A firm that rents automation to small workshops needs a robot arm that works beside people: six axes, a camera at the wrist and an electric gripper for parts up to 1 kg. Its customers feed machines and presses for a few weeks, then send the arm back. It is carried by hand, bolted down by people who are new to robots, knocked against fixtures and splashed. The rental workshop has a day between hires to clean and repair it, so a damaged section must be replaceable without scrapping the rest.

When the power fails the arm must hold its load, and a technician must then be able to move each joint by hand. It has to meet ISO 10218-1 for work near people. The camera must keep its position to the tool through ordinary knocks.

The maker builds industrial machines. It has machining, paint, electronics and assembly departments, and regular suppliers of forgings, castings of all kinds, pressings, mouldings, extrusions, printed parts, springs and drives.

| Target | Value |
|---|---|
| Volume | 500 a year |
| Payload, gripper included | 6 kg, centred up to 100 mm beyond the tool face |
| Reach from the base's centre line, tool pointing down at a part on the same bench | at least 650 mm |
| Speed of every joint | at least 150°/s |
| Turn of base and of tool | at least ±180° |
| Repeatability | ±0.1 mm |
| Mass of the arm, without gripper and bench mounting | at most 25 kg |
| Supply | 48 V DC, 220 W in normal work |
| Protection | IP54 |
| Tool face | ISO 9409-1-50-4-M6 |
| Customers' pedestals | four M10 threads on a 156 mm circle |
| Customers' benches | four M6 threads, 300 × 250 mm |
| Works cost, gripper included | at most €9,000 |

## Design

**How long, and what that costs the shoulder**

I start with the reach. With the gripper's tips on the bench and the tool 650 mm out, the wrist stands about 523 mm from the shoulder. Two links of that total length would only just get there, fully stretched, where an arm moves badly. I take 329 mm for the upper arm and 298 mm for the forearm, so the elbow is still bent by about 67° at that point.

The worst load is the arm stretched level with the 6 kg held out in line. The wrist adds 131.5 mm to the tool's axis and 135 mm to its face, so the load's centre lies √(131.5² + 235²) = 269 mm beyond the wrist, or 896 mm from the shoulder. I estimate the arm's own parts at 7.7 kg at 0.165 m, 3.5 at 0.55, 2 at 0.63, 2 at 0.69 and 1.2 at 0.78, which makes 6.8 kg m. The shoulder then holds 9.81 × (6 × 0.896 + 6.8) = 119 N m. By the same sum the elbow holds about 59 N m and the wrist pitch about 19.

**Where the drives sit**

Motors in the base with belts would lighten the arm, but a worn belt would mean stripping the whole arm between hires. I put a complete drive in each joint, in a T-shaped housing: output at one end, cap at the other, next link at the side. A faulty one is unscrewed and replaced.

Forked joints, held on both sides, would need a second bearing and would stop the elbow folding. Mine stand side by side. The tubes' centre lines are 126.7 mm apart, which leaves 126.7 − 57 − 41.5 = 28 mm between them at their widest, enough for a finger (25 mm) but not a hand (100 mm), so the force there must be limited.

Six different joints would suit the loads best and the cost aim worst. One size for all fails on mass: gear and motor alone weigh 2.15 kg in the large size and 0.88 kg in the small, so three more large ones put the arm near 26 kg. I use two sizes, three of each. The elbow's 59 N m is beyond the small joint, so elbow and shoulder are large, and so is the base, which carries the whole arm's tilt.

**Gear and motor**

A planetary gear with 3 arcminutes of play would let the tool wander 0.7 mm at 0.8 m. I buy 100:1 strain wave gears, which have practically no play, a hollow shaft and a crossed roller bearing for the tilting load. Their rigid ring drives the output, so the motor turns 101 times for each turn of the joint.

- Large: 13 A × 0.125 N m/A × 101 × 0.8 = 131 N m lasting, and 202 at 20 A. The size 25 gear bears 140 and 204.
- Small: 4 A × 0.1 × 101 × 0.8 = 32 N m lasting, and 54 at 6.7 A. The size 17 gear bears 51 and 70.

At 180°/s the large motor runs at 3,030 rpm and gives back 317 rad/s × 0.125 = 40 V of the 48. The small one gives back the same at 225°/s.

Each joint has a magnetic ring on the motor shaft and another on a tube from the output. At 19 bits one step of a large joint is 2.5 arcseconds, or 0.01 mm at the tool. Joint torque sensors would feel a touch more finely, but six of them add to a cost not yet summed. I estimate contact force from motor current, which gear friction blurs. Whether it keeps within ISO/TS 15066 must be worked out and measured; if not, speeds must fall.

**Holding without power**

An ordinary spring-applied brake needs a coil that pulls back its whole clamping force. I separate the two jobs. A disc is clamped for good against a cork lining, with 107 N in a large joint. Two pins that ride on it rise between the four lobes of a ratchet on the motor shaft. The solenoid only presses the pins' slider down against 2.8 N of springs. A regulated 65 mA holds it with 0.065² × 230 Ω = 1 W, where the full 48 V would burn 10 W; over six joints that matters against 220 W.

The large disc should slip at 1.57 N m, if the friction coefficients of its two faces add up to 0.55. That is 158 N m at the joint: above the load. Back-driven it is 198, against the gear's 204, and 69 against 70 in a small joint: too close on a guessed friction, so the clamping force must be set from a measured one. The price is a drop. The motor can turn 90° before a lobe meets a pin, which is 0.9° at the joint. At the tool face of the stretched arm that makes 13 mm from the shoulder, and up to 23 mm with elbow and wrist pitch. Under full load the discs slip further while they stop the fall, which can double that. That can crush a hand under the gripper, so both sizes of joint need an ordinary spring-applied brake after all, closing straight on the motor shaft and slipping at the same torque. Its coil must pull back the whole clamping force, so its room, weight, heat and share of the 220 W have to be worked out, and the drop that is left while it closes has to be tested.

**Castings and seams**

Housings, base, elbow and both tubes are A356, cast in gravity moulds; all but the base have a sand core. Milling the housings from solid wastes most of the block. A pressure die costs several times as much and can't take a sand core, which the tubes need because they are wider inside than at their mouths. At 1,500 housings a year of each size the gravity mould wins. The upper arm's wall is 4 mm, set by casting: at the waist, 95.6 mm outside, 119 N m makes 4.7 MPa.

Flange screws along the axis would need a collar that stands out and gets knocked. So each link ends in a spigot with an O-ring, and the next piece slips over it and is held by radial countersunk screws under a rubber band. At 202 N m the ten M4 of a large seam carry 202 / 0.051 / 10 = 396 N each in twist, and up to twice that in bending; an M4 of class 8.8 shears at about 4 kN. A quad ring seals each turning gap. The caps are moulded PC-ABS on soft rubber rims.

The base takes the pedestals' M10 screws. For benches it stands on a 330 × 280 × 20 mm plate with their M6 holes. On the plate, two dowels bring a replacement arm back, but their play alone can shift the tool by about 1 mm at full stretch, so taught points must be checked.

**Tool end**

The end module's metal parts are easy to machine, so I avoid moulds for them. The body and the tool flange are turned, and the camera sits on a frame milled from one block and screwed straight to the body. The plastic shells round it carry none of its position. The camera, the gripper and its actuator are bought; the fingers are milled. Each finger gives 1.5 N m / 93 mm = 16 N at its tip. With rubber at a coefficient of 0.6, three hold 29 N, enough for a dry 1 kg with room for acceleration. At 0.2, as on an oily part, it slips; such parts need tips with more grip. Heavier parts need another tool.

**Wires**

A cable outside the arm snags, and slip rings are dear and poor for camera data. The wires run through the hollow joints as two power wires and two screened data pairs, lying loose. The sharpest twist is 270° in 222 mm, in the camera's lead at the last joint. Each section plugs in under a cap. The camera's own pair runs uncut from the base to the wrist, so replacing a joint means drawing it back first. The gripper's lead does run outside, round the camera, and can snag; it and the converter box that hangs on it must be clipped to the end module.

**Building and repair**

A joint is built alone. The stator, gear, bearing plate and shaft go in from the output end; the brake, encoder rings and three boards from the rear. The arm is then stacked from the base up, with the wires threaded on the way. The tool flange comes after its leads are plugged, then caps and bands. To repair, I take off the caps and unplug, then at each seam peel off a band and take out eight or ten screws.

**Check**

- Payload: not yet shown; by calculation the shoulder needs 119 of its 131 N m. The margin of 9 % rests on estimated masses and on a gear efficiency of 0.8, and the new brakes' weight cuts into it, so the sum must be redone with weighed parts, then tested.
- Reach: met; about 755 mm at bench level, against 650.
- Speed: shown only without load, 180 and 225°/s against 150; for full load the voltage lost in windings and cable is to be worked out, then tested. A fully loaded shoulder at full speed takes about 470 W before winding losses, of a lasting 720 W, so the controller must ration joints that move together.
- Turn: met; ±270° for base and tool, against ±180°. There are no hard stops, and on its plate the upper arm meets the plate near 120° of shoulder travel, where the controller still allows 180°; that limit must be lowered.
- Mass: met by estimate with the ratchets; 22.1 kg. What the new brakes add must stay under 2.9 kg, which is still to be checked.
- Tool face (four M6 on 50 mm), pedestal (four 11 mm holes on 156 mm) and bench patterns (300 × 250 mm), 48 V supply and replaceable sections: met.
- Holding without power: not met with the ratchets. By calculation the joints hold, but only after a drop that may reach about 50 mm; the lining's friction is to be tested, and so is whether the bought gripper keeps its grip.
- Moving by hand: met with the ratchets and the joint's cap off, by a finger on the solenoid's plunger and with the arm supported. With the cap on, lifting a loaded shoulder takes (198 + 119) / 0.8, about 400 N. Someone pinned under the arm can't wait for four screws, so each cap needs a sunken, sealed button that works the new brake's release from outside, to be pressed only while the arm is held up, or its weight comes down on them. It is one more place to keep splashes out. A joint moved without power may have to be taken back to its zero mark.
- ISO 10218-1: not shown; its safety functions must first be worked out.
- Repeatability, IP54, 220 W, carrying and bolting down by beginners, the grip on 1 kg, repair within a day, the camera's hold on its position and the life of the twisting wires: to be tested.
- Works cost: not costed; the sum against €9,000 is due before release. The two shared joint sizes, the gravity moulds and the missing torque sensors serve it.

**An arm that still drops and pins**

The model that follows still has the ratchets and the closed caps. The new brakes and the release buttons both hold up its release: no arm goes out on hire until they are drawn in and tested.

design.py (build123d, millimetres) builds the pieces and their assembly, and ends with product, the parts list, where each made piece names the folder of its shop programs. Its other words: bodies: what moves as one, the first standing still; joins: how the copies of a body hold; order: each copy with the way it comes from, and how far; show: about six seconds of the product at work; stands: false if it is held, hung or bolted down; mounted: what a wall, door or bench holds; edge: stands at a table's edge; yearly: how many are made in a year; spec: the ratings, loads, sizes and flows of such a product; tools: tool points with their payload; harnesses: wires and cables with their ends, holds and runs, cut to length. Part 1 of 3:

FILE: design.py
"""Six-axis collaborative arm with a wrist camera, carrying a three-finger hand."""

from collections import namedtuple
from dataclasses import dataclass
from functools import cache
from math import atan2, cos, degrees, hypot, pi, radians, sin, tan

from build123d import *


# ---------------------------------------------------------------- axes
SHOULDER_HEIGHT = 145.2
UPPER_ARM = 329
FOREARM = 298
FOREARM_OFFSET = 16.3  # beside axis 1; the wrist stands 147.8 beside it
POSE = (7, 25.8, 83.5, -17.6, 90, 7)  # from the arm standing straight up
TRAVEL = (270, 180, 155, 180, 180, 270)  # the controller's limits; the upper arm meets the mount plate near 120
RATIO, GEAR_EFFICIENCY = 100, 0.8

# ---------------------------------------------------------------- fits and threads
SLIP = 0.04  # on the diameter of a pilot
GEAR_FIT = 0.01  # on the pilots that centre the wave generator, which may run out by 0.02
SEAM_PLAY = 0.12
SEAM_DRAW = 0.1  # a seam's threads lie this much nearer the shoulder than their countersinks
PRESS, SHAFT_PRESS = 0.03, 0.05  # between ground or reamed faces
BEARING_FIT = 0.012  # k5 and N7
BOND = 0.06
STRETCH = 0.015  # of a rubber band
LEAD = 0.5  # lead-in chamfer
EDGE = 0.3
PITCH = {2: 0.4, 3: 0.5, 4: 0.7, 6: 1, 8: 0.5, 10: 1.5, 12: 0.75, 19: 1, 20: 1.5}  # fine on sockets, buttons and gland
CLEAR = {2: 2.4, 3: 3.4, 4: 4.5, 6: 6.6, 10: 11}
CAP_HEAD = {3: (5.5, 2.5), 4: (7, 3), 6: (10, 5), 10: (16, 8)}  # ISO 4762: head, key
SUNK_HEAD = {3: 5.6, 4: 7.5}  # DIN 965
DOWEL, DOWEL_LENGTH = 3, 8
# Every screw of the arm goes in with medium thread locker, and tool flange, pod neck and base cover with sealant

# ---------------------------------------------------------------- both sizes of joint
NECK_BLEND = 10
ZERO_MARK = (1.5, 1)  # a drilled dot in each bright ring: diameter, depth
CAP_WALL, CAP_DRAFT, CAP_TILT = 2, 1.2, 3.5
CAP_NOTCH = 7
CAP_LIP, CAP_BEAD, CAP_SEAT = 1.2, 2.5, 2  # the soft cap band's lip; its bead, free and squeezed under the cap
SHIELD_LENGTH, SHIELD_TILT, SHIELD_CREASE = 39, 2.6, 45  # the raised panel opposite the port
BEARING_WIDTH = 7
SNAP_RING, SNAP_GROOVE = (2.3, 1.5), (0.6, 1.6)  # under the rear bearing: radial and axial sizes
WAVES, WAVE_GAP, WAVE_PRESS = 4, 1, 0.3  # wave springs: working height; drawn this far into what they press
PRELOAD_FREE, SLIP_FREE = 2, 2.8  # their free heights, at the front bearing and in the brake
END_TURNS, WINDING_GAP, STACK_SHOULDER, BULKHEAD = 4, 1, 1, 1.5  # the stator seats on its iron
O_RING_CORD, O_RING_GROOVE, SEAM_RING_Z = 1, (1.5, 0.8), 2
SEAL_CORD, SEAL_GROOVE, SEAL_GAP = 2, (2.4, 1.3), 0.5
BOARD = 1.6
SPACER_HEX, SPACER_STUD, BOARD_GAP = 5, 6, 8
BOARD_ANGLES, RING_ANGLES = (30, 112, 248, 330), (64, 180, 296)  # the boards' spacers and the brake ring's screws
BUSH_HOLE = 13  # passes the plugs
PAIR, PAIR_OFFSET = 1.6, 4  # a screened data pair, and the camera lead's bore in a bush
STACK_PLUGS = {"Heavy": (32, 4), "Power": (24, 4), "Signal": (7, 3.4)}  # board-to-board connectors: length, width

# Brake: heights above the housing's deck, as released
SHEET, BEND_R, RING_BEND_R, EAR, UPRIGHT = 1, 1, 4, 7, 11
SHIM, DISC, LINING = 0.3, 2.5, 1
BRAKE_POCKET = WAVE_GAP + SHIM + DISC + LINING
SLIDER_Z, SLIDER, STROKE, GUIDE_PLAY = 1.1, 5, 3, 0.1  # the released slider lies 0.1 over the brake ring, which keeps it level
TOE_Z = SLIDER_Z + SLIDER
Pin = namedtuple("Pin", "shank length head height")
GUIDE_PIN, CATCH_PIN = Pin(3, DISC + LINING + TOE_Z + STROKE - 0.1, 4.6, 0.9), Pin(4.5, SLIDER, 5.5, 3.9)
SPRING_WIRE, SPRING_OUTER, SPRING_COILS, SPRING_FREE, SPRING_FITTED = 0.22, 3.7, 4, 7, LINING + SLIDER_Z
RATCHET_Z, RATCHET, LOBE_WIDTH, SHAFT_FLAT = 10.8, 2.5, 6, 0.7
PIVOT_Z, PIVOT, FORK_WIDTH, LEVER_PLAY, PIVOT_CLIP = TOE_Z + 2.5, 2, 6, 0.2, (6, 0.6)
BRIDGE_Z, TAB_Z, TAB_WIDTH = TOE_Z + 8, TOE_Z + 7, 8
SOLENOID, SOLENOID_Z, SOLENOID_SCREWS, PLUNGER, PLUNGER_TAIL = (15, 13, 24), 17.5, (6, 18), (5, 14), (3, 1.5)
SOLENOID_SLOT = 1.2  # sets the released catch pins 0.8 mm under the ratchet
UPRIGHT_TOP = SOLENOID_Z + SOLENOID[2] - 1

# Encoders: a magnetic ring with a master and a nonius track lies on each side of the lowest board
# Each gives the absolute angle. Their poles are so fine that the far ring's field is under 0.5 % of the near one's.
Encoder = namedtuple("Encoder", "sensor pairs pole outside bits")
TRACK_PITCH, ENCODER_GAP, ENCODER_DISC, ENCODER_HUB = 3.6, 1.4, 1.7, (3.5, 3.3)  # the gap holds the 0.9 mm sensor; hub: wall, height
SET_SCREW = (2, 3)


@dataclass(frozen=True)
class JointSize:
    """One size of joint module. Origin: middle of the output face; +z toward the cap, +x toward the side port."""

    name: str
    barrel: float  # diameters of housing and side port
    port: float
    port_z: float  # the port's axis above the output face, and its shoulder from the joint's axis
    port_x: float
    ring: float  # seam: widths of bright ring and band; groove, spigot and bore diameters
    band: float
    groove: float
    spigot: float
    spigot_length: float
    port_bore: float
    screw: int
    seam_screws: tuple  # count, length
    slants: tuple  # cap band's lower edge, housing's rim, band's upper edge: height above the port's axis, angle
    cap_band: float
    cap_top: float
    cap_edge: float
    posts: tuple  # radius and angles of the four posts under the cap screws
    post_length: float
    room: float
    web: float  # from here on all is inside
    gear: tuple  # hat-type strain wave gear: diameter, length, screw circle, screw length
    spline: tuple  # its rigid ring, likewise
    cup: float
    bearing: tuple  # number, bore, outside
    input_bore: float
    plate: float
    stator: tuple  # outside, bore, length
    sleeve: float
    shaft: tuple  # outside, bore
    tube: tuple
    guide_r: float
    catch_r: float
    slider_r: float
    disc_r: float
    preload_strip: tuple  # wave springs: width and thickness. This one preloads the bearings with 40 N
    slip_strip: tuple  # this one presses the brake disc with 107 N (large) or 49 N (small)
    solenoid_y: float
    lead_y: float
    low_spacer: float
    encoder: Encoder
    set_angle: float  # of the encoder hubs' set screws, where the housing's rim is low
    grip: float  # bore of the cable bushes
    power_stack: str  # the connector between power and control board, and its pins for each pole of the 48 V
    rail_pins: int
    motor_watts: int
    torque_constant: float  # N m an ampere; at full speed both windings give back 40 V
    amps: tuple  # lasting and peak
    speed: int  # degrees a second
    grams: tuple  # rigid ring, flexspline, wave generator, stator, rotor

    front = property(lambda j: j.ring + j.band + 0.3)
    seam_z = property(lambda j: j.ring + j.band / 2)
    socket = property(lambda j: j.spigot_length + 0.5)
    seam_root = property(lambda j: j.spigot - 2 * O_RING_GROOVE[1])
    seam_ring = property(lambda j: j.spigot - 2 * O_RING_CORD)
    dowel_r = property(lambda j: (j.spigot + j.port_bore) / 4)
    gear_z = property(lambda j: j.socket + j.web)
    seal_bore = property(lambda j: j.gear[0] - 2 * (SEAL_GAP + SEAL_GROOVE[1]))
    seal_z = property(lambda j: j.gear_z - 2.7)
    race_z = property(lambda j: j.gear_z + j.spline[1])
    plate_z = property(lambda j: j.gear_z + j.gear[1])
    seat_z = property(lambda j: j.plate_z + j.plate)
    sleeve_z = property(lambda j: j.plate_z + 1)
    stator_top = property(lambda j: j.seat_z + 1 + j.stator[2])
    input_top = property(lambda j: j.stator_top - 9)
    stack_top = property(lambda j: j.stator_top - END_TURNS)
    relief_top = property(lambda j: j.stator_top + WINDING_GAP)
    deck = property(lambda j: j.relief_top + BULKHEAD + BRAKE_POCKET)
    snap_z = property(lambda j: j.sleeve_z - BEARING_WIDTH)
    lining_bore = property(lambda j: 2 * j.guide_r + 6)
    lobe_r = property(lambda j: j.catch_r + 2)
    arm_y = property(lambda j: j.slider_r - 2)
    pivot_x = property(lambda j: -j.slider_r - FORK_WIDTH / 2 - 0.5)
    pivot_length = property(lambda j: 2 * (j.arm_y + SHEET + 2))
    tab_y = property(lambda j: j.solenoid_y + 3.5)
    motor_ring_z = property(lambda j: j.board_z(0) - ENCODER_GAP)
    output_ring_z = property(lambda j: j.board_z(0) + BOARD + ENCODER_GAP)
    sensor_r = property(lambda j: j.encoder.pairs * j.encoder.pole / pi - TRACK_PITCH / 2)
    post_top = property(lambda j: j.deck + j.post_length)
    ear_r = property(lambda j: j.slider_r + 11.5)
    ear_points = property(lambda j: [polar(j.ear_r, angle)[:2] for angle in RING_ANGLES])
    spacer_points = property(lambda j: [polar(j.posts[0], angle)[:2] for angle in BOARD_ANGLES])
    bush_x = property(lambda j: j.room / 2 - 10)
    board_r = property(lambda j: j.room / 2 - 0.8)
    o_rings = property(lambda j: (j.cup + 2, j.gear[2] - 9))
    torques = property(lambda j: [round(amps * j.torque_constant * (RATIO + 1) * GEAR_EFFICIENCY) for amps in j.amps])

    def board_z(self, level):
        return self.deck + self.low_spacer + level * (BOARD + BOARD_GAP)

    @property
    def post_angles(self):
        return [side * angle for angle in self.posts[1:] for side in (1, -1)]

    @property
    def post_points(self):
        return [polar(self.posts[0], angle)[:2] for angle in self.post_angles]

    @property
    def stack_places(self):
        """x, y and turn of the board-to-board connectors."""
        return {"Signal": (-self.encoder.outside / 2 - 11, 0, 90), "Power": (*polar(self.posts[0] - 11, 143)[:2], 53)}


LARGE = JointSize(
    "Large", barrel=118, port=114, port_z=72, port_x=71,
    ring=3, band=7.8, groove=111, spigot=102, spigot_length=12, port_bore=88, screw=4, seam_screws=(10, 10),
    slants=((50, 23), (54, 21.5), (61, 20)), cap_band=124, cap_top=85.5, cap_edge=5,
    posts=(50.5, 43, 143), post_length=50, room=110,
    web=6, gear=(110, 34, 102, 35), spline=(85, 10, 77, 12), cup=64, bearing=(6807, 35, 47), input_bore=29, plate=4,
    stator=(92, 52, 30), sleeve=39, shaft=(30, 25), tube=(23, 20),
    guide_r=20, catch_r=24, slider_r=30, disc_r=30, preload_strip=(2.5, 0.4), slip_strip=(5, 0.45), solenoid_y=36,
    lead_y=-40.5, low_spacer=22, encoder=Encoder("iC-MU", 64, 1.28, 56, 19), set_angle=150, grip=4.3,
    power_stack="Heavy", rail_pins=8, motor_watts=500, torque_constant=0.125, amps=(13, 20), speed=180, grams=(560, 570, 310, 560, 150))
SMALL = JointSize(
    "Small", barrel=85, port=83, port_z=70.5, port_x=61,
    ring=2.5, band=6, groove=80, spigot=73, spigot_length=10, port_bore=62, screw=3, seam_screws=(8, 8),
    slants=((26, 27), (29, 25), (34.5, 23)), cap_band=89, cap_top=56.5, cap_edge=4,
    posts=(34.5, 50, 130), post_length=45, room=78.5,
    web=4.5, gear=(80, 26.5, 74, 30), spline=(60, 6.5, 54, 10), cup=44, bearing=(6805, 25, 37), input_bore=19, plate=3,
    stator=(64, 38, 20.5), sleeve=28, shaft=(22, 17.5), tube=(16, 14),
    guide_r=15, catch_r=17.5, slider_r=23, disc_r=23, preload_strip=(2.5, 0.3), slip_strip=(3.5, 0.3), solenoid_y=28,
    lead_y=-27.3, low_spacer=20, encoder=Encoder("iC-MU150", 32, 1.5, 34, 18), set_angle=135, grip=4,
    power_stack="Power", rail_pins=4, motor_watts=150, torque_constant=0.1, amps=(4, 6.7), speed=225, grams=(240, 260, 130, 200, 45))
JOINTS = (LARGE, LARGE, LARGE, SMALL, SMALL, SMALL)
GEAR_SCREWS, OUTPUT_SCREWS = 12, 16
HUB_Z, HUB_WALL, PILOT_HEIGHT, LEAD_HOLE = -2, 3, 1.5, 5.5

# ---------------------------------------------------------------- base
BASE_HEIGHT = SHOULDER_HEIGHT - LARGE.port_z
BASE_FOOT, FOOT_HEIGHT, FOOT_LOBE, FOOT_BLEND, BASE_BLEND = 140, 10, 30, 22, 7
BASE_BOLT_CIRCLE, BASE_DRAFT, BASE_ROOM, BASE_CEILING = 156, 1.5, 112, 61
GLAND_X, GLAND_Z, GLAND_PAD, SPOT_FACE = -66, 27, 32, 1.4
GLAND_HEX, GLAND_LENGTH, SUPPLY_CABLE = 27, 35, 13.5
BASE_WASHER = (10.5, 20, 2)  # ISO 7089
COVER, COVER_SHEET, COVER_RECESS, COVER_SCREW_CIRCLE = 131, 1.5, 4, 122
MOUNT_PLATE, MOUNT_SCREW_INSET = (330, 280, 20), 15
SPARE_HOLE, SPARE_CIRCLES = 8, ((160, 4), (184, 8))  # in the plate, for other bases: circle, count
BASE_DOWEL_R, BASE_DOWEL_ANGLE = 71, 52.5
EARTH_AT = (0, -48.5, BASE_CEILING)

# ---------------------------------------------------------------- arm tubes: distance from the end, radius
UPPER_TUBE = UPPER_ARM - 2 * LARGE.port_x
UPPER_ROWS = ((28, 52.8), (55, 49.4), (UPPER_TUBE / 2, 47.8))
ELBOW_X, ELBOW_Z = 68.5, FOREARM_OFFSET - LARGE.port_x
FORE_TUBE = FOREARM - ELBOW_X - SMALL.port_x
FORE_ROWS = ((30, 38.5), (55, 34.5), (FORE_TUBE / 2, 32.5))
CAST_WALL, TUBE_COLLAR = 4, 7
# Elbow sections: x, z inside the bend; x, z outside it; half width
ELBOW_ROWS = (
    (LARGE.barrel / 2, 0, -LARGE.barrel / 2, 0, LARGE.barrel / 2),
    (59.3, -3.4, -57, -27, 59), (60.3, -6.6, -48, -54, 58), (61.8, -9.3, -30, -76, 56.5),
    (63.8, -11.4, -4, -91, 53.5), (66, -12.8, 29, -97, 48),
    (ELBOW_X, ELBOW_Z + SMALL.port / 2, ELBOW_X, ELBOW_Z - SMALL.port / 2, SMALL.port / 2))
ELBOW_END_WALL = 6

# ---------------------------------------------------------------- end module: z = 0 at joint 6's output face, +x toward the camera
END_BODY, END_ROOM, END_BOTTOM, END_CEILING = 86, 66, -46, -6
LIGHT_RING, LIGHT_BORE, LAMPS = 5, 81, 8
LAMP_WINDOW, LAMP_WINDOW_Z = 8, -49.5  # width and sill of the flange's windows behind the ring
END_SCREW_CIRCLE, END_DOWEL_ANGLE = 73.5, 101
FLANGE_FLOOR, FLANGE_RIM, FLANGE_EDGE, TOOL_Z = -52.5, -58.5, 3, -64.5
TOOL_PILOT, TOOL_CIRCLE, TOOL_RECESS, TOOL_RECESS_DEPTH, TOOL_DOWEL = 63, 50, 31.5, 6, 6  # ISO 9409-1-50-4-M6
FITTING_Z = -23.5
# Angle, thread, spot face and its distance from the axis
FITTINGS = {"button": (-90, 12, 16, 42), "digital": (-135, 8, 16, 39), "analogue": (180, 8, 16, 39)}
BUTTONS = {"Point": (12, 15, 12), "Free": (19, 22, 12), "Top": (8, 10, 8)}  # thread, bezel, depth
SOCKET_DEPTH = 7
TOOL_BOARD, TOOL_POST_R, TOOL_POST_ANGLES, TOOL_SPACER = 62, 26, (112.5, 22.5, 247.5), 3
CLIP_POST, CLIP_POST_STUD = 25, 10  # on the first of these, for the bus
CLIP_BORE, CLIP_WALL, CLIP_WIDTH, CLIP_REACH = 3.9, 0.8, 6, 6.5

# Camera pod sections: z, x from, x to, half width, corner radius
DOME_ROWS = ((-51, 46, 107, 38, 22), (-44, 46.4, 106.6, 37.6, 22), (-36, 46.9, 105.9, 37.1, 22), (-26, 47.8, 104.4, 36.1, 21.8),
             (-16, 49.5, 101, 33.8, 20.8), (-8, 52.5, 96, 29.5, 18.5), (-3, 56, 91, 24, 15), (0, 61, 86, 18, 11))
CUP_ROWS = ((-51, 46, 107, 38, 22), (-80, 46.8, 105.8, 36.5, 21), (-114.6, 48, 102, 33.5, 19))
POD_SEAM, POD_BOTTOM, POD_WALL, POD_EDGE = CUP_ROWS[0][0], CUP_ROWS[-1][0], 2, 4
STRAP_X, STRAP_WIDTH, STRAP_DEPTH = 74, 27, 0.5
CHEEK_Y, CHEEK_TILT, CHEEK_WALL, FREE_BUTTON_Z = 35.8, 3, 2.6, -35
TOP_BUTTON_Y = 8
POD_STEP_X, POD_STEP, POD_STEP_Z = 60, 2.2, -57
NECK_WIDTH, NECK_TOP, NECK_EDGE, NECK_END, NECK_BORE, NECK_SCREWS_Z = 34, -12, 6, 62, 13, (-19, -42)
NECK_BORE_Z = sum(NECK_SCREWS_Z) / 2
NECK_BUSH, NECK_GRIP = 3, 3.2  # its length inside and outside the neck, and its bore
FOAM, FOAM_GAP, POD_LIP, NECK_SEAL_X = 2, 1.35, 0.9, 54  # the pod's seals, free and squeezed
DOME_SCREWS = [(57, 9), (57, -9)]
SHELF, CAMERA_X, CAMERA, LENS = 4, 75, (29, 30), (20, 26)
SHELF_HOLE, CAMERA_HOLE, CAMERA_LEAD_X = 10, 13, CAMERA_X + 4
SHELF_Z = POD_SEAM - SHELF / 2
POD_POSTS = [(CAMERA_X, 25), (CAMERA_X, -25)]
CAMERA_SCREWS = [(CAMERA_X + 8, 10), (CAMERA_X - 8, -10)]
POD_SPACER, WINDOW, LAMP_BOARD, LAMP_LEAD_X = 50, 40, (45, 58), 93.5

# ---------------------------------------------------------------- hand: z = 0 at the tool face
ADAPTER, ADAPTER_HEIGHT, COUPLING, COUPLING_HEIGHT, COUPLING_BOSS = 58, 16, 48, 8, (26, 12)
ADAPTER_WEB, ADAPTER_FLATS, COUPLING_SCREW_Z, HAND_CIRCLE = 10, 56, -10, 36
HAND_DOWEL = (18.5, 0, -ADAPTER_HEIGHT)  # the hand goes on one way only
HAND_TOP = -ADAPTER_HEIGHT - COUPLING_HEIGHT
HAND_ROWS = ((24, HAND_TOP), (23.6, -38), (25.5, -52), (29.5, -63))  # radius, z
HAND_HEAD, HAND_SEAM, HAND_BOTTOM, HAND_SLOT = 56, -68, -110.5, 23
KNUCKLE = (19, -80)  # radius and height of each finger's hinge
FINGER_ANGLES, FINGER_RANGE = (0, 120, 240), (-9, 40)
FINGER_LINE = ((24, -82), (24, -104), (31, -131), (23.5, -144), (18.8, -154), (18.3, -165), (19.5, -173))  # its inner face
FINGER_WIDTH, FINGER_THICK, FINGER_SCREWS_Z, SLEEVE_WALL = 9, 3.5, (-87, -99), 1
WORK_LEG, WORK_WIDTH, WORK_HEIGHT, WORK_Z = 80, 19, 15, -179
LEAD_BOX, LEAD_BOX_AT, LEAD_BOX_TURN, HAND_LEAD = (19, 28, 18), (105, -47, -97), -32, 4.5  # in the end module's frame
BOX_PORT, BOX_LID, BOX_SEAM = (13, 11, 1.5), 3, 0.4  # the recess where the lead enters; the end lid and its seam
PANEL_Z, PANEL_SCREWS = -91, 12  # on the hand's covers
PLUG_REACH, PLUG_TAIL, PLUG_TURN = 18, 24, 22
HAND_LEAD_R, HAND_LEAD_ANGLE, HAND_LEAD_Z = 31, 40, -33


# ================================================================ features
Bore = namedtuple("Bore", "at way d depth kind through sink", defaults=("drill", False, 0))  # kind: drill, tap, ream, flat
UP, DOWN = (0, 0, 1), (0, 0, -1)
STANDING = (Align.CENTER, Align.CENTER, Align.MIN)
HANGING = (Align.CENTER, Align.CENTER, Align.MAX)


def polar(r, angle, z=0):
    return (r * cos(radians(angle)), r * sin(radians(angle)), z)


def spaced(count, first=0):
    return [first + 360 * k / count for k in range(count)]


def tap_drill(hole):
    """Diameter and depth of the hole that is drilled for a thread."""
    pitch = PITCH[hole.d]
    return hole.d - pitch, hole.depth + (0 if hole.through else min(3 * pitch, 2.1))


def section(corners, plane=Plane.XZ):
    """A closed outline through corners; a third number is a chamfer there, or a radius if negative."""
    with BuildSketch(plane) as outline:
        with BuildLine():
            Polyline(*[c[:2] for c in corners], close=True)
        make_face()
        for x, y, size in (c for c in corners if len(c) == 3):
            corner = outline.vertices().sort_by_distance((x, y, 0))[0]
            if size > 0:
                chamfer(corner, size)
            else:
                fillet(corner, -size)
    return outline.sketch


def turned(corners, place=Location(), mode=Mode.ADD):
    """Revolves an outline of radii and heights about the z axis of place."""
    revolve(section(corners).moved(place), Axis.Z.located(place), mode=mode)


def ring_outline(bore, outside, z0, z1):
    return [(bore / 2, z0), (outside / 2, z0), (outside / 2, z1), (bore / 2, z1)]


@cache
def hole_form(hole):
    r = hole.d / 2
    corners = [(0, -1), (hole.sink / 2 + 1, -1), (r, hole.sink / 2 - r)] if hole.sink else [(0, -0.01), (r, -0.01)]
    corners += [(r, hole.depth)]
    if hole.kind == "tap" and not hole.through:
        core, depth = tap_drill(hole)
        corners += [(core / 2, hole.depth), (core / 2, depth)]
    if hole.kind == "ream" and not hole.through:
        corners += [(r - 0.1, hole.depth), (r - 0.1, hole.depth + 1)]
    point = 0 if hole.through or hole.kind == "flat" else corners[-1][0] / tan(radians(59))
    with BuildPart() as form:
        turned(corners + [(0, corners[-1][1] + point)])
    return form.part


def drilled(holes):
    add([hole_form(h._replace(at=None, way=None)).moved(Plane(h.at, z_dir=h.way).location) for h in holes], mode=Mode.SUBTRACT)


def hole_circle(circle, count, z, way, *hole, first=0, **more):
    return [Bore(polar(circle / 2, angle, z), way, *hole, **more) for angle in spaced(count, first)]


def point(place, at):
    return tuple((place * Pos(*at)).position)


def heading(place, way):
    return tuple((place * Pos(*way)).position - place.position)


def placed(place, holes):
    return [h._replace(at=point(place, h.at), way=heading(place, h.way)) for h in holes]


def hexagon(across, z0, z1, mode=Mode.ADD):
    with BuildSketch(Plane.XY.offset(z0)) as outline:
        RegularPolygon(across / 2, 6, major_radius=False)
    extrude(outline.sketch, z1 - z0, mode=mode)


def bent_strip(line, x0, x1, radius=BEND_R):
    """Sheet from x0 to x1, bent along a middle line of y, z corners."""
    with BuildSketch(Plane.YZ.offset(x0)) as outline:
        with BuildLine():
            FilletPolyline(*line, radius=radius + SHEET / 2)
        trace(line_width=SHEET)
    extrude(outline.sketch, x1 - x0, dir=(1, 0, 0))


# ================================================================ seams
# Each link ends in a spigot with a dowel and an O-ring. A flange or tube slips over it, and takes a ring of sunk screws under its band.
# The screws stand radially, where a straight driver reaches them; their cones bear off centre and draw the shoulders shut
def seam_groove(j):
    r, low, top = (j.spigot - SEAM_PLAY) / 2, SEAM_RING_Z - O_RING_GROOVE[0] / 2, SEAM_RING_Z + O_RING_GROOVE[0] / 2
    return [(r, low), (j.seam_root / 2, low), (j.seam_root / 2, top), (r, top)]


def spigot_outline(j):
    r = (j.spigot - SEAM_PLAY) / 2
    return [(j.port_bore / 2, -1), (r, -1), *seam_groove(j), (r, j.spigot_length, LEAD), (j.port_bore / 2, j.spigot_length)]


def seam_angles(j):
    return spaced(j.seam_screws[0], 180 / j.seam_screws[0])


def spigot_holes(j):
    wall = (j.spigot - j.port_bore) / 2
    threads = [Bore(polar(j.spigot / 2, a, j.seam_z - SEAM_DRAW), polar(-1, a), j.screw, wall + 0.5, "tap", True) for a in seam_angles(j)]
    return threads + [Bore((j.dowel_r, 0, j.spigot_length), DOWN, DOWEL, DOWEL_LENGTH / 2, "ream")]


def socket_holes(j, through=False):
    wall = (j.groove - j.spigot) / 2
    sink = SUNK_HEAD[j.screw] + 2 * SEAM_DRAW
    sunk = [Bore(polar(j.groove / 2, a, j.seam_z), polar(-1, a), CLEAR[j.screw], wall + 0.5, "drill", True, sink) for a in seam_angles(j)]
    return sunk + [Bore((j.dowel_r, 0, j.socket), UP, DOWEL + 0.1, j.web if through else DOWEL_LENGTH / 2, "drill", through)]


def port_seam(j):
    return Pos(j.port_x, 0, j.port_z) * Rot(0, 90, 0)


def band_outline(j, outside):
    bore = round(j.groove * (1 - STRETCH), 1)
    return [(bore / 2, j.ring), (outside / 2, j.ring, -0.5), (outside / 2, j.ring + j.band, -0.5), (bore / 2, j.ring + j.band)]


def make_joint_band(j):
    with BuildPart() as band:
        turned(band_outline(j, j.barrel))
    return band.part


def make_tube_band(j):
    with BuildPart() as band:
        turned(band_outline(j, j.port))
    return band.part


# ================================================================ joint housing and cap
def slant(j, which, lift=0):
    height, angle = j.slants[which]
    return Plane(Pos(0, 0, j.port_z + height + lift) * Rot(0, -angle, 0))


@cache
def housing_skin(j, stock=0):
    """The T-shaped outer body."""
    with BuildPart() as skin:
        with Locations((0, 0, -NECK_BLEND)):
            Cylinder(j.barrel / 2, 2 * (j.port_z + 2 * NECK_BLEND), rotation=(0, 0, 180), align=STANDING)
        with BuildSketch(Plane(port_seam(j))):
            Circle(j.port / 2)
        extrude(amount=-j.port_x)
        fillet([e for e in skin.edges() if e.geom_type not in (GeomType.LINE, GeomType.CIRCLE)], NECK_BLEND)
        with BuildPart():
            with Locations(Pos(-0.8, 0, j.port_z) * Rot(0, SHIELD_TILT, 0)):
                Cylinder(j.barrel / 2 - 1, j.port_z, align=HANGING)
            for side in (1, -1):
                split(bisect_by=Plane(Pos(-j.barrel / 2, 0, j.port_z - SHIELD_LENGTH) * Rot(side * SHIELD_TILT, SHIELD_CREASE, 0)))
        split(bisect_by=Plane.XY.offset(j.front))
        split(bisect_by=slant(j, 1, stock), keep=Keep.BOTTOM)
    return skin.part


def housing_room(j):
    """From the output end: gear seat, stator seat, room for the end turns, bulkhead, brake pocket, room for brake and boards."""
    gear, stator, throat, pocket = j.gear[0] / 2, j.stator[0] / 2, j.guide_r + 4, j.disc_r + 0.2
    return [(0, 0), (gear + LEAD, 0), (gear + LEAD, j.front), (gear, j.front + LEAD), (gear, j.seat_z), (stator, j.seat_z, LEAD),
            (stator, j.stack_top), (stator - STACK_SHOULDER, j.stack_top), (stator - STACK_SHOULDER, j.relief_top),
            (throat, j.relief_top), (throat, j.deck - BRAKE_POCKET), (pocket, j.deck - BRAKE_POCKET),
            (pocket, j.deck), (j.room / 2, j.deck), (j.room / 2, j.port_z + j.cap_top), (0, j.port_z + j.cap_top)]


def housing_holes(j):
    return (hole_circle(j.gear[2], GEAR_SCREWS, j.seat_z, UP, j.screw, 8.5, "tap", first=15)
            + [Bore((*p, j.deck), DOWN, 3, SPACER_STUD + 0.5, "tap") for p in j.post_points + j.spacer_points]
            + [Bore((*p, j.deck), DOWN, 3, j.deck - j.relief_top, "tap", j.ear_r < j.stator[0] / 2) for p in j.ear_points]
            + [Bore((0, j.lead_y, j.deck), DOWN, LEAD_HOLE, j.deck - j.relief_top, through=True)]
            + placed(port_seam(j), spigot_holes(j)))


def port_passage(j, length=20):
    """The side port's bore, which passes the motor's wall and opens above the deck."""
    with BuildPart() as passage:
        with BuildSketch(Plane(port_seam(j)).offset(length)):
            Circle(j.port_bore / 2)
        extrude(amount=-j.port_x - length)
        wall, skirt = j.room / 2 + 1, j.barrel / 2 + 1
        turned([(0, 0), (skirt, 0), (skirt, j.seat_z + 12), (wall, j.seat_z + 17), (wall, j.deck), (0, j.deck)], mode=Mode.SUBTRACT)
    return passage.part


def make_housing(j):
    with BuildPart() as housing:
        add(housing_skin(j))
        turned(spigot_outline(j), port_seam(j))
        add(port_passage(j), mode=Mode.SUBTRACT)
        turned(housing_room(j), Rot(0, 0, 180), Mode.SUBTRACT)
        drilled(housing_holes(j))
    return housing.part


def cap_body(j, inset=0):
    """The cap as a solid, or its inside with inset."""
    low, high = j.port_z - 5, j.port_z + j.cap_top + 10
    r = j.barrel / 2 + 0.1 - inset
    with BuildPart() as body:
        turned([(0, low), (r, low), (r - (high - low) * tan(radians(CAP_DRAFT)), high), (0, high)])
        split(bisect_by=Plane(Pos(0, 0, j.port_z + j.cap_top - inset) * Rot(0, -CAP_TILT, 0)), keep=Keep.BOTTOM)
        fillet(body.faces().sort_by(Axis.Z)[-1].edges(), j.cap_edge - inset)
    return body.part


def cap_notches(j, grow=0):
    """The four screw notches in the cap's rim, or their walls with grow."""
    width = CAP_NOTCH + 2 * grow
    with BuildPart() as notches:
        with BuildSketch(Plane.XY.offset(j.post_top + CAP_WALL - grow)):
            with Locations(*[Rot(0, 0, angle) * Pos(j.posts[0] + 10, 0) for angle in j.post_angles]):
                SlotCenterToCenter(20, width)
        extrude(amount=15, taper=-3)
    return notches.part


def cap_outside(j):
    with BuildPart() as outside:
        add(cap_body(j))
        add(cap_notches(j), mode=Mode.SUBTRACT)
    return outside.part


def cap_inside(j):
    with BuildPart() as inside:
        add(cap_body(j, CAP_WALL))
        add(cap_notches(j, CAP_WALL), mode=Mode.SUBTRACT)
        with Locations(*[(*p, j.post_top) for p in j.post_points]):
            Cylinder(CLEAR[3] / 2, CAP_WALL, align=STANDING)
    return inside.part


def make_cap(j):
    with BuildPart() as cap:
        add(cap_outside(j))
        add(cap_inside(j), mode=Mode.SUBTRACT)
        split(bisect_by=slant(j, 1, CAP_SEAT))
    return cap.part


def make_cap_band(j):
    with BuildPart() as band:
        Cylinder(j.cap_band / 2, j.port_z + j.cap_top + 5, align=STANDING)
        split(bisect_by=slant(j, 0))
        split(bisect_by=slant(j, 2), keep=Keep.BOTTOM)
        with BuildPart(mode=Mode.SUBTRACT):
            Cylinder(j.barrel / 2, j.port_z + j.cap_top + 5, align=STANDING)
            split(bisect_by=slant(j, 1), keep=Keep.BOTTOM)
        with BuildPart(mode=Mode.SUBTRACT):
            Cylinder(j.barrel / 2 - 0.5, j.port_z + j.cap_top + 5, align=STANDING)
            split(bisect_by=slant(j, 1, CAP_LIP))
        Cylinder(j.room / 2 + 0.2, j.port_z + j.cap_top + 5, align=STANDING, mode=Mode.SUBTRACT)
        with BuildPart():  # the sealing bead
            turned(ring_outline(j.room + 2.4, j.room + 4.4, 0, j.port_z + j.cap_top + 5))
            split(bisect_by=slant(j, 1, CAP_LIP / 2))
            split(bisect_by=slant(j, 1, CAP_BEAD), keep=Keep.BOTTOM)
    return band.part


# ================================================================ base
@cache
def base_skin(stock=0):
    slope = tan(radians(BASE_DRAFT))
    top, root = LARGE.barrel / 2, LARGE.barrel / 2 + (BASE_HEIGHT - FOOT_HEIGHT) * slope
    with BuildPart() as skin:
        for z in (-stock, FOOT_HEIGHT):
            grow = (FOOT_HEIGHT - z) * 2 * slope
            with BuildSketch(Plane.XY.offset(z)) as foot:
                Circle(BASE_FOOT / 2 + grow)
                for angle in (45, -45):
                    SlotCenterToCenter(BASE_BOLT_CIRCLE, FOOT_LOBE + 2 * grow, rotation=angle)
                roots = [v for v in foot.vertices() if abs(hypot(v.X, v.Y) - BASE_FOOT / 2 - grow) < 0.01 and abs(v.Y) > 1]
                fillet(roots, FOOT_BLEND / 2 - grow)
        loft(ruled=True)
        turned([(0, 1), (root + BASE_BLEND + 0.5, 1), (root + BASE_BLEND + 0.5, FOOT_HEIGHT), (root, FOOT_HEIGHT, -BASE_BLEND),
                (top - stock * slope, BASE_HEIGHT + stock), (0, BASE_HEIGHT + stock)])
        with BuildPart():
            with BuildSketch(Plane.YZ.offset(-BASE_ROOM / 2 + 2)):
                with Locations((0, 5)):
                    pad = Trapezoid(GLAND_PAD + 2, GLAND_Z + GLAND_PAD / 2, 87, align=(Align.CENTER, Align.MIN))
                fillet(pad.vertices().group_by(Axis.Y)[-1], GLAND_PAD / 2 - 3)
            extrude(amount=-20)
            split(bisect_by=Plane(Pos(GLAND_X - SPOT_FACE, 0, GLAND_Z) * Rot(0, 91, 0)))
    return skin.part


def base_room():
    top = BASE_ROOM / 2 - BASE_CEILING * tan(radians(BASE_DRAFT))
    return [(0, -5), (BASE_ROOM / 2 + 5 * tan(radians(BASE_DRAFT)), -5), (top, BASE_CEILING, -1.5), (0, BASE_CEILING)]


def base_dowels():
    return [polar(BASE_DOWEL_R, angle) for angle in spaced(2, BASE_DOWEL_ANGLE)]


def base_holes():
    return (hole_circle(BASE_BOLT_CIRCLE, 4, 0, UP, CLEAR[10], FOOT_HEIGHT, first=45, through=True)
            + [Bore(at, UP, 6.1, 5.5) for at in base_dowels()]
            + hole_circle(COVER_SCREW_CIRCLE, 4, COVER_RECESS, UP, 3, 6, "tap", first=45)
            + [Bore(EARTH_AT, UP, 4, 7, "tap"), Bore((GLAND_X - 3, 0, GLAND_Z), (1, 0, 0), GLAND_PAD, 3, "flat"),
               Bore((GLAND_X, 0, GLAND_Z), (1, 0, 0), 20, 13, "tap", True)]
            + placed(Pos(0, 0, BASE_HEIGHT), spigot_holes(LARGE)))


def make_base():
    with BuildPart() as base:
        add(base_skin())
        turned(spigot_outline(LARGE), Pos(0, 0, BASE_HEIGHT))
        turned(base_room(), mode=Mode.SUBTRACT)
        Cylinder(LARGE.port_bore / 2, 2 * BASE_HEIGHT, align=STANDING, mode=Mode.SUBTRACT)
        Cylinder(COVER / 2 + 0.5, COVER_RECESS, align=STANDING, mode=Mode.SUBTRACT)
        drilled(base_holes())
    return base.part


def mount_plate_holes():
    length, width, height = MOUNT_PLATE
    corners = [(i * (length / 2 - MOUNT_SCREW_INSET), k * (width / 2 - MOUNT_SCREW_INSET), 0) for i in (1, -1) for k in (1, -1)]
    return (hole_circle(BASE_BOLT_CIRCLE, 4, 0, DOWN, 10, height, "tap", True, first=45)
            + [Bore(at, DOWN, 6, 7, "ream") for at in base_dowels()]
            + [hole for circle in SPARE_CIRCLES for hole in hole_circle(*circle, 0, DOWN, SPARE_HOLE, height, through=True)]
            + [Bore(at, DOWN, 11, 6.5, "flat") for at in corners] + [Bore(at, DOWN, CLEAR[6], height, through=True) for at in corners])


def make_mount_plate():
    with BuildPart() as plate:
        Box(*MOUNT_PLATE, align=HANGING)
        drilled(mount_plate_holes())
    return plate.part


def make_base_cover():
    with BuildPart() as cover:
        with BuildSketch():
            Circle(COVER / 2)
            with PolarLocations(COVER_SCREW_CIRCLE / 2, 4, 45):
                Circle(CLEAR[3] / 2, mode=Mode.SUBTRACT)
        extrude(amount=COVER_SHEET)
    return cover.part


# ================================================================ arm tubes and elbow
Tube = namedtuple("Tube", "size length rows far_turn")
UPPER = Tube(LARGE, UPPER_TUBE, UPPER_ROWS, (180, 0, 0))
FORE = Tube(SMALL, FORE_TUBE, FORE_ROWS, (0, 180, 0))
ELBOW_SEAM = Pos(ELBOW_X, 0, ELBOW_Z) * Rot(0, 90, 0)


def far_seam(tube):
    return Pos(0, 0, tube.length) * Rot(*tube.far_turn)


def waist(tube, inset=0):
    """The waisted body between the two band grooves."""
    j = tube.size
    half = [(j.ring + j.band, j.port / 2), *tube.rows]
    line = [(r - inset, z) for z, r in half] + [(r - inset, tube.length - z) for z, r in half[-2::-1]]
    with BuildPart() as body:
        with BuildSketch(Plane.XZ):
            with BuildLine():
                Spline(*line)
                Polyline(line[-1], (0, line[-1][1]), (0, line[0][1]), line[0])
            make_face()
        revolve(axis=Axis.Z)
    return body.part


def tube_room(tube):
    collar = tube.size.socket + TUBE_COLLAR
    with BuildPart() as room:
        add(waist(tube, CAST_WALL))
        split(bisect_by=Plane.XY.offset(collar))
        split(bisect_by=Plane.XY.offset(tube.length - collar), keep=Keep.BOTTOM)
        fillet(room.faces().filter_by(GeomType.PLANE).edges(), 2)
        with Locations(Location(), far_seam(tube)):
            Cylinder(tube.size.port_bore / 2, collar, align=STANDING)
    return room.part


def tube_holes(tube):
    return socket_holes(tube.size) + placed(far_seam(tube), socket_holes(tube.size))


def make_arm_tube(tube):
    j = tube.size
    with BuildPart() as arm:
        add(waist(tube))
        for end in (Location(), far_seam(tube)):
            turned([(0, 0), (j.port / 2, 0), (j.port / 2, j.ring), (j.groove / 2, j.ring), (j.groove / 2, j.ring + j.band),
                    (0, j.ring + j.band)], end)
            turned([(0, 0), (j.spigot / 2 + LEAD, 0), (j.spigot / 2, LEAD), (j.spigot / 2, j.socket), (0, j.socket)], end, Mode.SUBTRACT)
        add(tube_room(tube), mode=Mode.SUBTRACT)
        drilled(tube_holes(tube))
    return arm.part


@cache
def elbow_body(inset=0):
    with BuildPart() as body:
        for x0, z0, x1, z1, half in ELBOW_ROWS:
            across = Vector(x0 - x1, 0, z0 - z1)
            with BuildSketch(Plane(((x0 + x1) / 2, 0, (z0 + z1) / 2), across, across.cross(Vector(0, 1, 0)))):
                with BuildLine():
                    for side in (1, -1):  # two half ellipses
                        a, b = side * (across.length / 2 - inset), side * (half - inset)
                        Spline(*[(a * cos(radians(t)), b * sin(radians(t))) for t in range(0, 181, 10)])
                make_face()
        loft()
    return body.part


def elbow_room():
    with BuildPart() as room:
        add(elbow_body(CAST_WALL))
        split(bisect_by=Plane.XY.offset(-ELBOW_END_WALL), keep=Keep.BOTTOM)
        split(bisect_by=Plane(ELBOW_SEAM).offset(-ELBOW_END_WALL), keep=Keep.BOTTOM)
        fillet(room.faces().filter_by(GeomType.PLANE).edges(), 2)
        for j, seam in ((LARGE, Location()), (SMALL, ELBOW_SEAM)):
            turned(ring_outline(0, j.port_bore, -ELBOW_END_WALL - 2, j.spigot_length + 1), seam)
    return room.part


def elbow_holes():
    return spigot_holes(LARGE) + placed(ELBOW_SEAM, spigot_holes(SMALL))


def make_elbow():
    with BuildPart() as elbow:
        add(elbow_body())
        turned(spigot_outline(LARGE))
        turned(spigot_outline(SMALL), ELBOW_SEAM)
        add(elbow_room(), mode=Mode.SUBTRACT)
        drilled(elbow_holes())
    return elbow.part


# ================================================================ drive train
def flange_outline(j):
    seat, hub, pilot, nose = (j.bearing[2] + GEAR_FIT) / 2, j.bearing[2] / 2 + 3.5, j.spline[0] / 2, j.gear[0] / 2 - SEAL_GAP
    floor, boss = j.gear_z - BEARING_WIDTH - WAVE_GAP, j.tube[0] / 2 + HUB_WALL
    return [(j.tube[0] / 2, HUB_Z), (boss, HUB_Z, LEAD), (boss, 0),
            (hub, 0), (hub, j.socket), (j.spigot / 2, j.socket), (j.spigot / 2, 0, LEAD),
            (j.barrel / 2, 0, EDGE), (j.barrel / 2, j.ring), (j.groove / 2, j.ring), (j.groove / 2, j.ring + j.band),
            (nose, j.ring + j.band), (nose, j.gear_z, LEAD), (pilot + 2, j.gear_z), (pilot + 2, j.gear_z + PILOT_HEIGHT),
            (pilot, j.gear_z + PILOT_HEIGHT, EDGE), (pilot, j.gear_z), (seat, j.gear_z, LEAD), (seat, floor),
            (j.tube[0] / 2, floor, EDGE)]


def flange_holes(j):
    return (socket_holes(j, True) + [Bore((j.barrel / 2, 0, j.ring / 2), (-1, 0, 0), *ZERO_MARK)]
            + hole_circle(j.spline[2], OUTPUT_SCREWS, j.socket, UP, CLEAR[j.screw], j.web, first=22.5, through=True))


def o_ring_groove(bore, z0, z1):
    middle = bore + O_RING_CORD
    return ring_outline(middle - O_RING_GROOVE[0], middle + O_RING_GROOVE[0], z0, z1)


def make_output_flange(j):
    with BuildPart() as flange:
        turned(flange_outline(j))
        turned(o_ring_groove(j.o_rings[0], j.gear_z - O_RING_GROOVE[1], j.gear_z), mode=Mode.SUBTRACT)
        turned(ring_outline(j.seal_bore, j.barrel, j.seal_z - SEAL_GROOVE[0] / 2, j.seal_z + SEAL_GROOVE[0] / 2), mode=Mode.SUBTRACT)
        drilled(flange_holes(j))
    return flange.part


def make_output_seal(j):
    with BuildPart() as seal:
        turned([(r, z, -0.7) for r, z in ring_outline(j.seal_bore, j.seal_bore + 2 * SEAL_CORD, -SEAL_CORD / 2, SEAL_CORD / 2)])
    return seal.part


def make_wave_spring(seat, width, strip):
    outside, rise = seat / 2 - 0.4, WAVE_GAP + WAVE_PRESS - strip
    rims = [Spline([polar(r, a, rise * (1 - cos(radians(WAVES * a))) / 2) for a in spaced(8 * WAVES)], periodic=True)
            for r in (outside - width, outside)]
    with BuildPart() as spring:
        extrude(Face.make_surface_from_curves(*(rim.edge() for rim in rims)), strip, dir=UP)
    return spring.part


def make_snap_ring(j):
    outside = j.bearing[2] + 2 * SNAP_GROOVE[0]
    with BuildPart() as ring:
        turned(ring_outline(outside - 2 * SNAP_RING[0], outside, -SNAP_RING[1], 0))
        with Locations((outside / 2, 0)):
            Box(10, 7, SNAP_RING[1], align=HANGING, mode=Mode.SUBTRACT)
    return ring.part


def centre_tube_outline(j):
    """Pressed into the flange up to its collar. Both mouths are rounded for the wires."""
    r, bore, top = j.tube[0] / 2, j.tube[1] / 2, j.output_ring_z + ENCODER_DISC + ENCODER_HUB[1]
    tight, seat, collar = r + SHAFT_PRESS / 2, r - SLIP / 2, j.gear_z - BEARING_WIDTH - WAVE_GAP
    return [(bore, HUB_Z, -0.6), (tight, HUB_Z, EDGE), (tight, collar), (r + 0.9, collar), (r + 0.9, collar + 3), (r + 0.3, collar + 3),
            (r + 0.3, j.output_ring_z), (seat, j.output_ring_z), (seat, top, EDGE), (bore, top, -0.6)]


def make_centre_tube(j):
    with BuildPart() as tube:
        turned(centre_tube_outline(j))
    return tube.part


def bearing_plate_outline(j):
    """The rear bearing locates the shaft both ways, between a shoulder and a snap ring."""
    seat, rim, low = (j.bearing[2] - BEARING_FIT) / 2, (j.gear[0] - GEAR_FIT) / 2, j.snap_z - SNAP_GROOVE[1] - 2
    return [(seat, low, LEAD), (seat + 2.5, low, LEAD), (seat + 2.5, j.plate_z), (rim, j.plate_z, EDGE), (rim, j.seat_z, EDGE),
            (seat - 2, j.seat_z), (seat - 2, j.sleeve_z), (seat, j.sleeve_z)]


def bearing_plate_holes(j):
    return hole_circle(j.gear[2], GEAR_SCREWS, j.seat_z, DOWN, CLEAR[j.screw], j.plate, first=15, through=True)


def make_bearing_plate(j):
    with BuildPart() as plate:
        turned(bearing_plate_outline(j))
        turned(ring_outline(0, j.bearing[2] + 2 * SNAP_GROOVE[0], j.snap_z - SNAP_GROOVE[1], j.snap_z), mode=Mode.SUBTRACT)
        turned(o_ring_groove(j.o_rings[1], j.plate_z, j.plate_z + O_RING_GROOVE[1]), mode=Mode.SUBTRACT)
        drilled(bearing_plate_holes(j))
    return plate.part


def shaft_top(j):
    return j.motor_ring_z - ENCODER_DISC - 0.1


def motor_shaft_outline(j, stock=0):
    socket = (j.bearing[1] + BEARING_FIT - SHAFT_PRESS) / 2 - stock
    seat, outside, bore = (j.sleeve - BOND) / 2, (j.shaft[0] - SLIP) / 2, j.shaft[1] / 2
    collar, top = j.stack_top, shaft_top(j)
    return [(socket, j.sleeve_z, EDGE), (seat, j.sleeve_z, EDGE), (seat, collar), (j.sleeve / 2 + 1, collar),
            (j.sleeve / 2 + 1, collar + 2, EDGE),
            (outside, collar + 2), (outside, top, EDGE), (bore, top, EDGE), (bore, j.input_top + 1), (socket, j.input_top + 1)]


def make_motor_shaft(j):
    with BuildPart() as shaft:
        turned(motor_shaft_outline(j))
        with BuildSketch(Plane.XY.offset(j.deck + RATCHET_Z)):  # two flats drive the ratchet
            with PolarLocations(j.shaft[0] / 2 - SHAFT_FLAT, 2):
                Rectangle(2, j.shaft[0], align=(Align.MIN, Align.CENTER))
        extrude(amount=j.low_spacer, mode=Mode.SUBTRACT)
    return shaft.part


def raceway(j, gap):
    """The line between the crossed roller bearing's two races."""
    r, middle = j.spline[0] / 2 - 1 + gap, (j.race_z + j.plate_z) / 2 - 1
    return [(r, middle - 4), (r + 4, middle), (r, middle + 4), (r, j.plate_z - 3 + 10 * gap)]


def rigid_ring_holes(j):
    return hole_circle(j.spline[2], OUTPUT_SCREWS, j.gear_z, UP, j.screw, 7.5, "flat", first=22.5)


def make_rigid_ring(j):
    """Circular spline with the crossed roller bearing's inner race."""
    bore, outside = j.cup / 2 + 0.1, (j.spline[0] - GEAR_FIT) / 2
    with BuildPart() as ring:
        turned([(bore, j.gear_z), (outside, j.gear_z, EDGE), (outside, j.race_z - 0.5), (j.spline[0] / 2 - 1, j.race_z - 0.5),
                *raceway(j, 0), (bore + 1, j.plate_z - 3), (bore + 1, j.race_z + 2), (bore, j.race_z + 2)])
        drilled(rigid_ring_holes(j))
    return ring.part


def make_flexspline(j):
    """Hat-shaped flexible spline with the crossed roller bearing's outer race."""
    cup, outside = j.cup / 2, (j.gear[0] - GEAR_FIT) / 2
    with BuildPart() as spline:
        turned([(outside, j.race_z, EDGE), (j.spline[0] / 2 - 0.97, j.race_z), *raceway(j, 0.03), (j.spline[0] / 2 - 0.97, j.plate_z - 0.6),
                (cup, j.plate_z - 0.6), (cup, j.gear_z + 1), (cup - 0.5, j.gear_z + 1), (cup - 0.5, j.plate_z), (outside, j.plate_z, EDGE)])
        drilled(hole_circle(j.gear[2], GEAR_SCREWS, j.race_z, UP, CLEAR[j.screw], j.plate_z - j.race_z, first=15, through=True))
    return spline.part


def make_wave_generator(j):
    """Cam and its thin ball bearing on the hollow input shaft."""
    journal, shoulder, cam, bore = (j.bearing[1] + BEARING_FIT) / 2, j.bearing[1] / 2 + 1.5, j.cup / 2 - 0.55, j.input_bore / 2
    low, rear = j.gear_z - BEARING_WIDTH, j.sleeve_z - BEARING_WIDTH
    with BuildPart() as generator:
        turned([(bore, low), (journal, low, LEAD), (journal, j.gear_z), (shoulder, j.gear_z), (shoulder, j.gear_z + 2), (cam, j.gear_z + 2),
                (cam, j.race_z + 2), (shoulder, j.race_z + 2), (shoulder, rear), (journal, rear), (journal, j.input_top, LEAD),
                (bore, j.input_top)])
    return generator.part


def ball_row(j, gap):
    """The line between a ball bearing's two rings; the balls go with the outer one."""
    r, middle = j.bearing[1] / 2 + 1.9 + gap, BEARING_WIDTH / 2
    return [(r, 0), (r, middle - 0.5), (r - 0.4, middle - 0.3), (r - 0.4, middle + 0.3), (r, middle + 0.5), (r, BEARING_WIDTH)]


def make_bearing_inner(j):
    with BuildPart() as ring:
        turned([(j.bearing[1] / 2, 0), *ball_row(j, 0), (j.bearing[1] / 2, BEARING_WIDTH)])
    return ring.part


def make_bearing_outer(j):
    with BuildPart() as ring:
        turned([*ball_row(j, 0.03), (j.bearing[2] / 2, BEARING_WIDTH, EDGE), (j.bearing[2] / 2, 0, EDGE)])
    return ring.part


def make_stator(j):
    outside, bore, low, top = (j.stator[0] - BOND) / 2, j.stator[1] / 2, j.seat_z + 1, j.stator_top
    winding = j.stator[0] / 2 - STACK_SHOULDER - WINDING_GAP
    with BuildPart() as stator:
        turned([(bore + 2, low), (winding, low, -1.5), (winding, low + END_TURNS), (outside, low + END_TURNS), (outside, j.stack_top, EDGE),
                (winding, j.stack_top), (winding, top, -1), (bore + 2, top), (bore + 2, j.stack_top), (bore, j.stack_top),
                (bore, low + END_TURNS), (bore + 2, low + END_TURNS)])
        with BuildSketch(Plane.XY.offset(low)):  # slot mouths
            with PolarLocations(bore, 12):
                Rectangle(3, 1.5)
        extrude(amount=j.stator[2], mode=Mode.SUBTRACT)
    return stator.part


def make_rotor(j):
    with BuildPart() as rotor:
        turned([(j.sleeve / 2, j.seat_z + 1 + END_TURNS), (j.stator[1] / 2 - 0.5, j.seat_z + 1 + END_TURNS),
                (j.stator[1] / 2 - 0.5, j.stack_top), (j.sleeve / 2, j.stack_top, LEAD)])
    return rotor.part


def hub_holes(j, bore, z):
    """Two set screws hold an encoder ring, so that it comes off for service."""
    wall = ENCODER_HUB[0]
    return [Bore(polar(bore / 2 + wall, a, z), polar(-1, a), SET_SCREW[0], wall + 0.1, "tap", True) for a in (j.set_angle, -j.set_angle)]


def motor_hub_holes(j):
    return hub_holes(j, j.shaft[0], j.motor_ring_z - ENCODER_DISC - 1.5)


def output_hub_holes(j):
    return hub_holes(j, j.tube[0], j.output_ring_z + ENCODER_DISC + 1.4)

def make_motor_encoder_ring(j):
    """Its hub keeps the ratchet down, and its disc reaches in over the shaft's end."""
    bore, hub, rim, lip = j.shaft[0] / 2, j.shaft[0] / 2 + ENCODER_HUB[0], j.encoder.outside / 2, j.shaft[1] / 2 + 0.3
    low, disc = j.deck + RATCHET_Z + RATCHET, j.motor_ring_z - ENCODER_DISC
    with BuildPart() as ring:
        turned([(bore, low, EDGE), (hub, low), (hub, disc), (rim, disc), (rim, j.motor_ring_z), (lip, j.motor_ring_z), (lip, disc),
                (bore, disc)])
        drilled(motor_hub_holes(j))
    return ring.part


def make_output_encoder_ring(j):
    bore, hub, rim, disc = j.tube[0] / 2, j.tube[0] / 2 + ENCODER_HUB[0], j.encoder.outside / 2, j.output_ring_z + ENCODER_DISC
    with BuildPart() as ring:
        turned([(bore, j.output_ring_z, 0.15), (rim, j.output_ring_z), (rim, disc), (hub, disc), (hub, disc + ENCODER_HUB[1]),
                (bore, disc + ENCODER_HUB[1])])
        drilled(output_hub_holes(j))
    return ring.part


def make_o_ring(bore):
    with BuildPart() as ring:
        Torus((bore + O_RING_CORD) / 2, O_RING_CORD / 2)
    return ring.part


# ================================================================ brake
# The drive stops the motor first. Without power the springs then lift the slider's two catch pins 2.2 mm between the ratchet's lobes.
# The springs give 1.1 N engaged and 2.8 N released. With the cap off, a finger on the plunger's tail frees the joint.
# A wave spring with 1.8 mm of travel presses the disc against its lining, where it slips at 1.57 N m (large) or 0.55 N m (small).
# That is 158 or 55 N m at the joint, and 198 or 69 N m back-driven: over the lasting torque, and under the gear's peak.
def brake_disc_holes(j):
    return hole_circle(2 * j.guide_r, 4, DISC, DOWN, GUIDE_PIN.shank, DISC, "ream", True, first=45)


def make_brake_disc(j):
    with BuildPart() as disc:
        turned(ring_outline(j.shaft[0] + 2, 2 * j.disc_r, 0, DISC))
        drilled(brake_disc_holes(j))
    return disc.part


def make_brake_shim(j):
    with BuildPart() as shim:
        turned(ring_outline(j.lining_bore, 2 * j.disc_r, 0, SHIM))
    return shim.part


def make_brake_lining(j):
    with BuildPart() as lining:
        turned(ring_outline(j.lining_bore, 2 * j.disc_r, 0, LINING))
    return lining.part


def upright_y(j):
    """Middle of the brake ring's upright, which carries the solenoid."""
    return j.solenoid_y + SOLENOID[1] / 2 + SHEET / 2


def brake_ring_plan(j):
    with BuildSketch() as plan:
        Circle(j.disc_r)
        for angle in RING_ANGLES:
            with Locations(Rot(0, 0, angle) * Pos(j.ear_r / 2, 0)):
                SlotCenterToCenter(j.ear_r, EAR)
        with Locations((j.pivot_x - FORK_WIDTH / 2, 0)):
            Rectangle(12, 22, align=(Align.MIN, Align.CENTER))
        Rectangle(UPRIGHT, upright_y(j) - RING_BEND_R - SHEET / 2, align=(Align.CENTER, Align.MIN))
        Circle(j.lining_bore / 2, mode=Mode.SUBTRACT)
        with Locations(*j.ear_points):
            Circle(CLEAR[3] / 2, mode=Mode.SUBTRACT)
    return plan.sketch


def make_brake_ring(j):
    y = upright_y(j)
    with BuildPart() as ring:
        extrude(brake_ring_plan(j), SHEET)
        bent_strip([(y - RING_BEND_R - 2, SHEET / 2), (y, SHEET / 2), (y, UPRIGHT_TOP)], -UPRIGHT / 2, UPRIGHT / 2, RING_BEND_R)
        with BuildSketch(Plane.XZ.offset(-y)):
            with Locations(*[(0, SOLENOID_Z + z) for z in SOLENOID_SCREWS]):
                SlotCenterToCenter(SOLENOID_SLOT, CLEAR[2], rotation=90)
        extrude(amount=SHEET, both=True, mode=Mode.SUBTRACT)
    return ring.part


def slider_holes(j):
    """The catch pins stand opposite each other, so that the lobes' blow doesn't tip the slider."""
    return (hole_circle(2 * j.guide_r, 4, SLIDER, DOWN, GUIDE_PIN.shank + GUIDE_PLAY, SLIDER, "ream", True, first=45)
            + hole_circle(2 * j.catch_r, 2, SLIDER, DOWN, CATCH_PIN.shank, SLIDER, "ream", True))


def make_brake_slider(j):
    with BuildPart() as slider:
        turned(ring_outline(j.shaft[0] + 2, 2 * j.slider_r, 0, SLIDER))
        drilled(slider_holes(j))
    return slider.part


def brake_pin_outline(pin, over=PRESS):
    r, rim, top = (pin.shank + over) / 2, pin.head / 2, pin.length + pin.height
    return [(0, 0), (r - 0.2, 0), (r, EDGE), (r, pin.length), (rim, pin.length), (rim, top), (0, top)]


def make_brake_pin(sizes):
    with BuildPart() as pin:
        turned(brake_pin_outline(sizes))
    return pin.part


def make_brake_spring():
    with BuildPart() as spring:
        turned(ring_outline(SPRING_OUTER - 2 * SPRING_WIRE, SPRING_OUTER, 0, SPRING_FITTED))
    return spring.part


def make_ratchet(j):
    hub = j.catch_r - CATCH_PIN.head / 2 - 0.75
    with BuildPart() as ratchet:
        with BuildSketch() as plan:
            Circle(hub)
            for angle in (45, -45):
                Rectangle(2 * j.lobe_r, LOBE_WIDTH, rotation=angle)
            fillet([v for v in plan.vertices() if abs(v.Y) > 1], 1)
            with BuildSketch(mode=Mode.SUBTRACT):
                Circle(j.shaft[0] / 2 + 0.1)
                Rectangle(j.shaft[0] - 2 * SHAFT_FLAT + 0.2, 2 * j.shaft[0], mode=Mode.INTERSECT)
        extrude(amount=RATCHET)
    return ratchet.part


def fork_line(j):
    y, low, top = j.arm_y - LEVER_PLAY - SHEET / 2, 1.5 * SHEET, PIVOT_Z + 2.8
    return [(-y, top), (-y, low), (y, low), (y, top)]


def pivot_holes(j, half, d, kind):
    return [Bore((j.pivot_x, side * half, PIVOT_Z), (0, -side, 0), d, SHEET + 0.1, kind, True) for side in (1, -1)]


def fork_holes(j):
    return pivot_holes(j, j.arm_y - LEVER_PLAY, PIVOT + 0.1, "drill")


def make_pivot_fork(j):
    with BuildPart() as fork:
        bent_strip(fork_line(j), j.pivot_x - FORK_WIDTH / 2, j.pivot_x + FORK_WIDTH / 2)
        drilled(fork_holes(j))
    return fork.part


def make_pivot_clip():
    with BuildPart() as clip:
        turned(ring_outline(PIVOT, PIVOT_CLIP[0], 0, PIVOT_CLIP[1]))
    return clip.part


def lever_bridge(j):
    return j.pivot_x - FORK_WIDTH / 2, j.pivot_x + 4.5
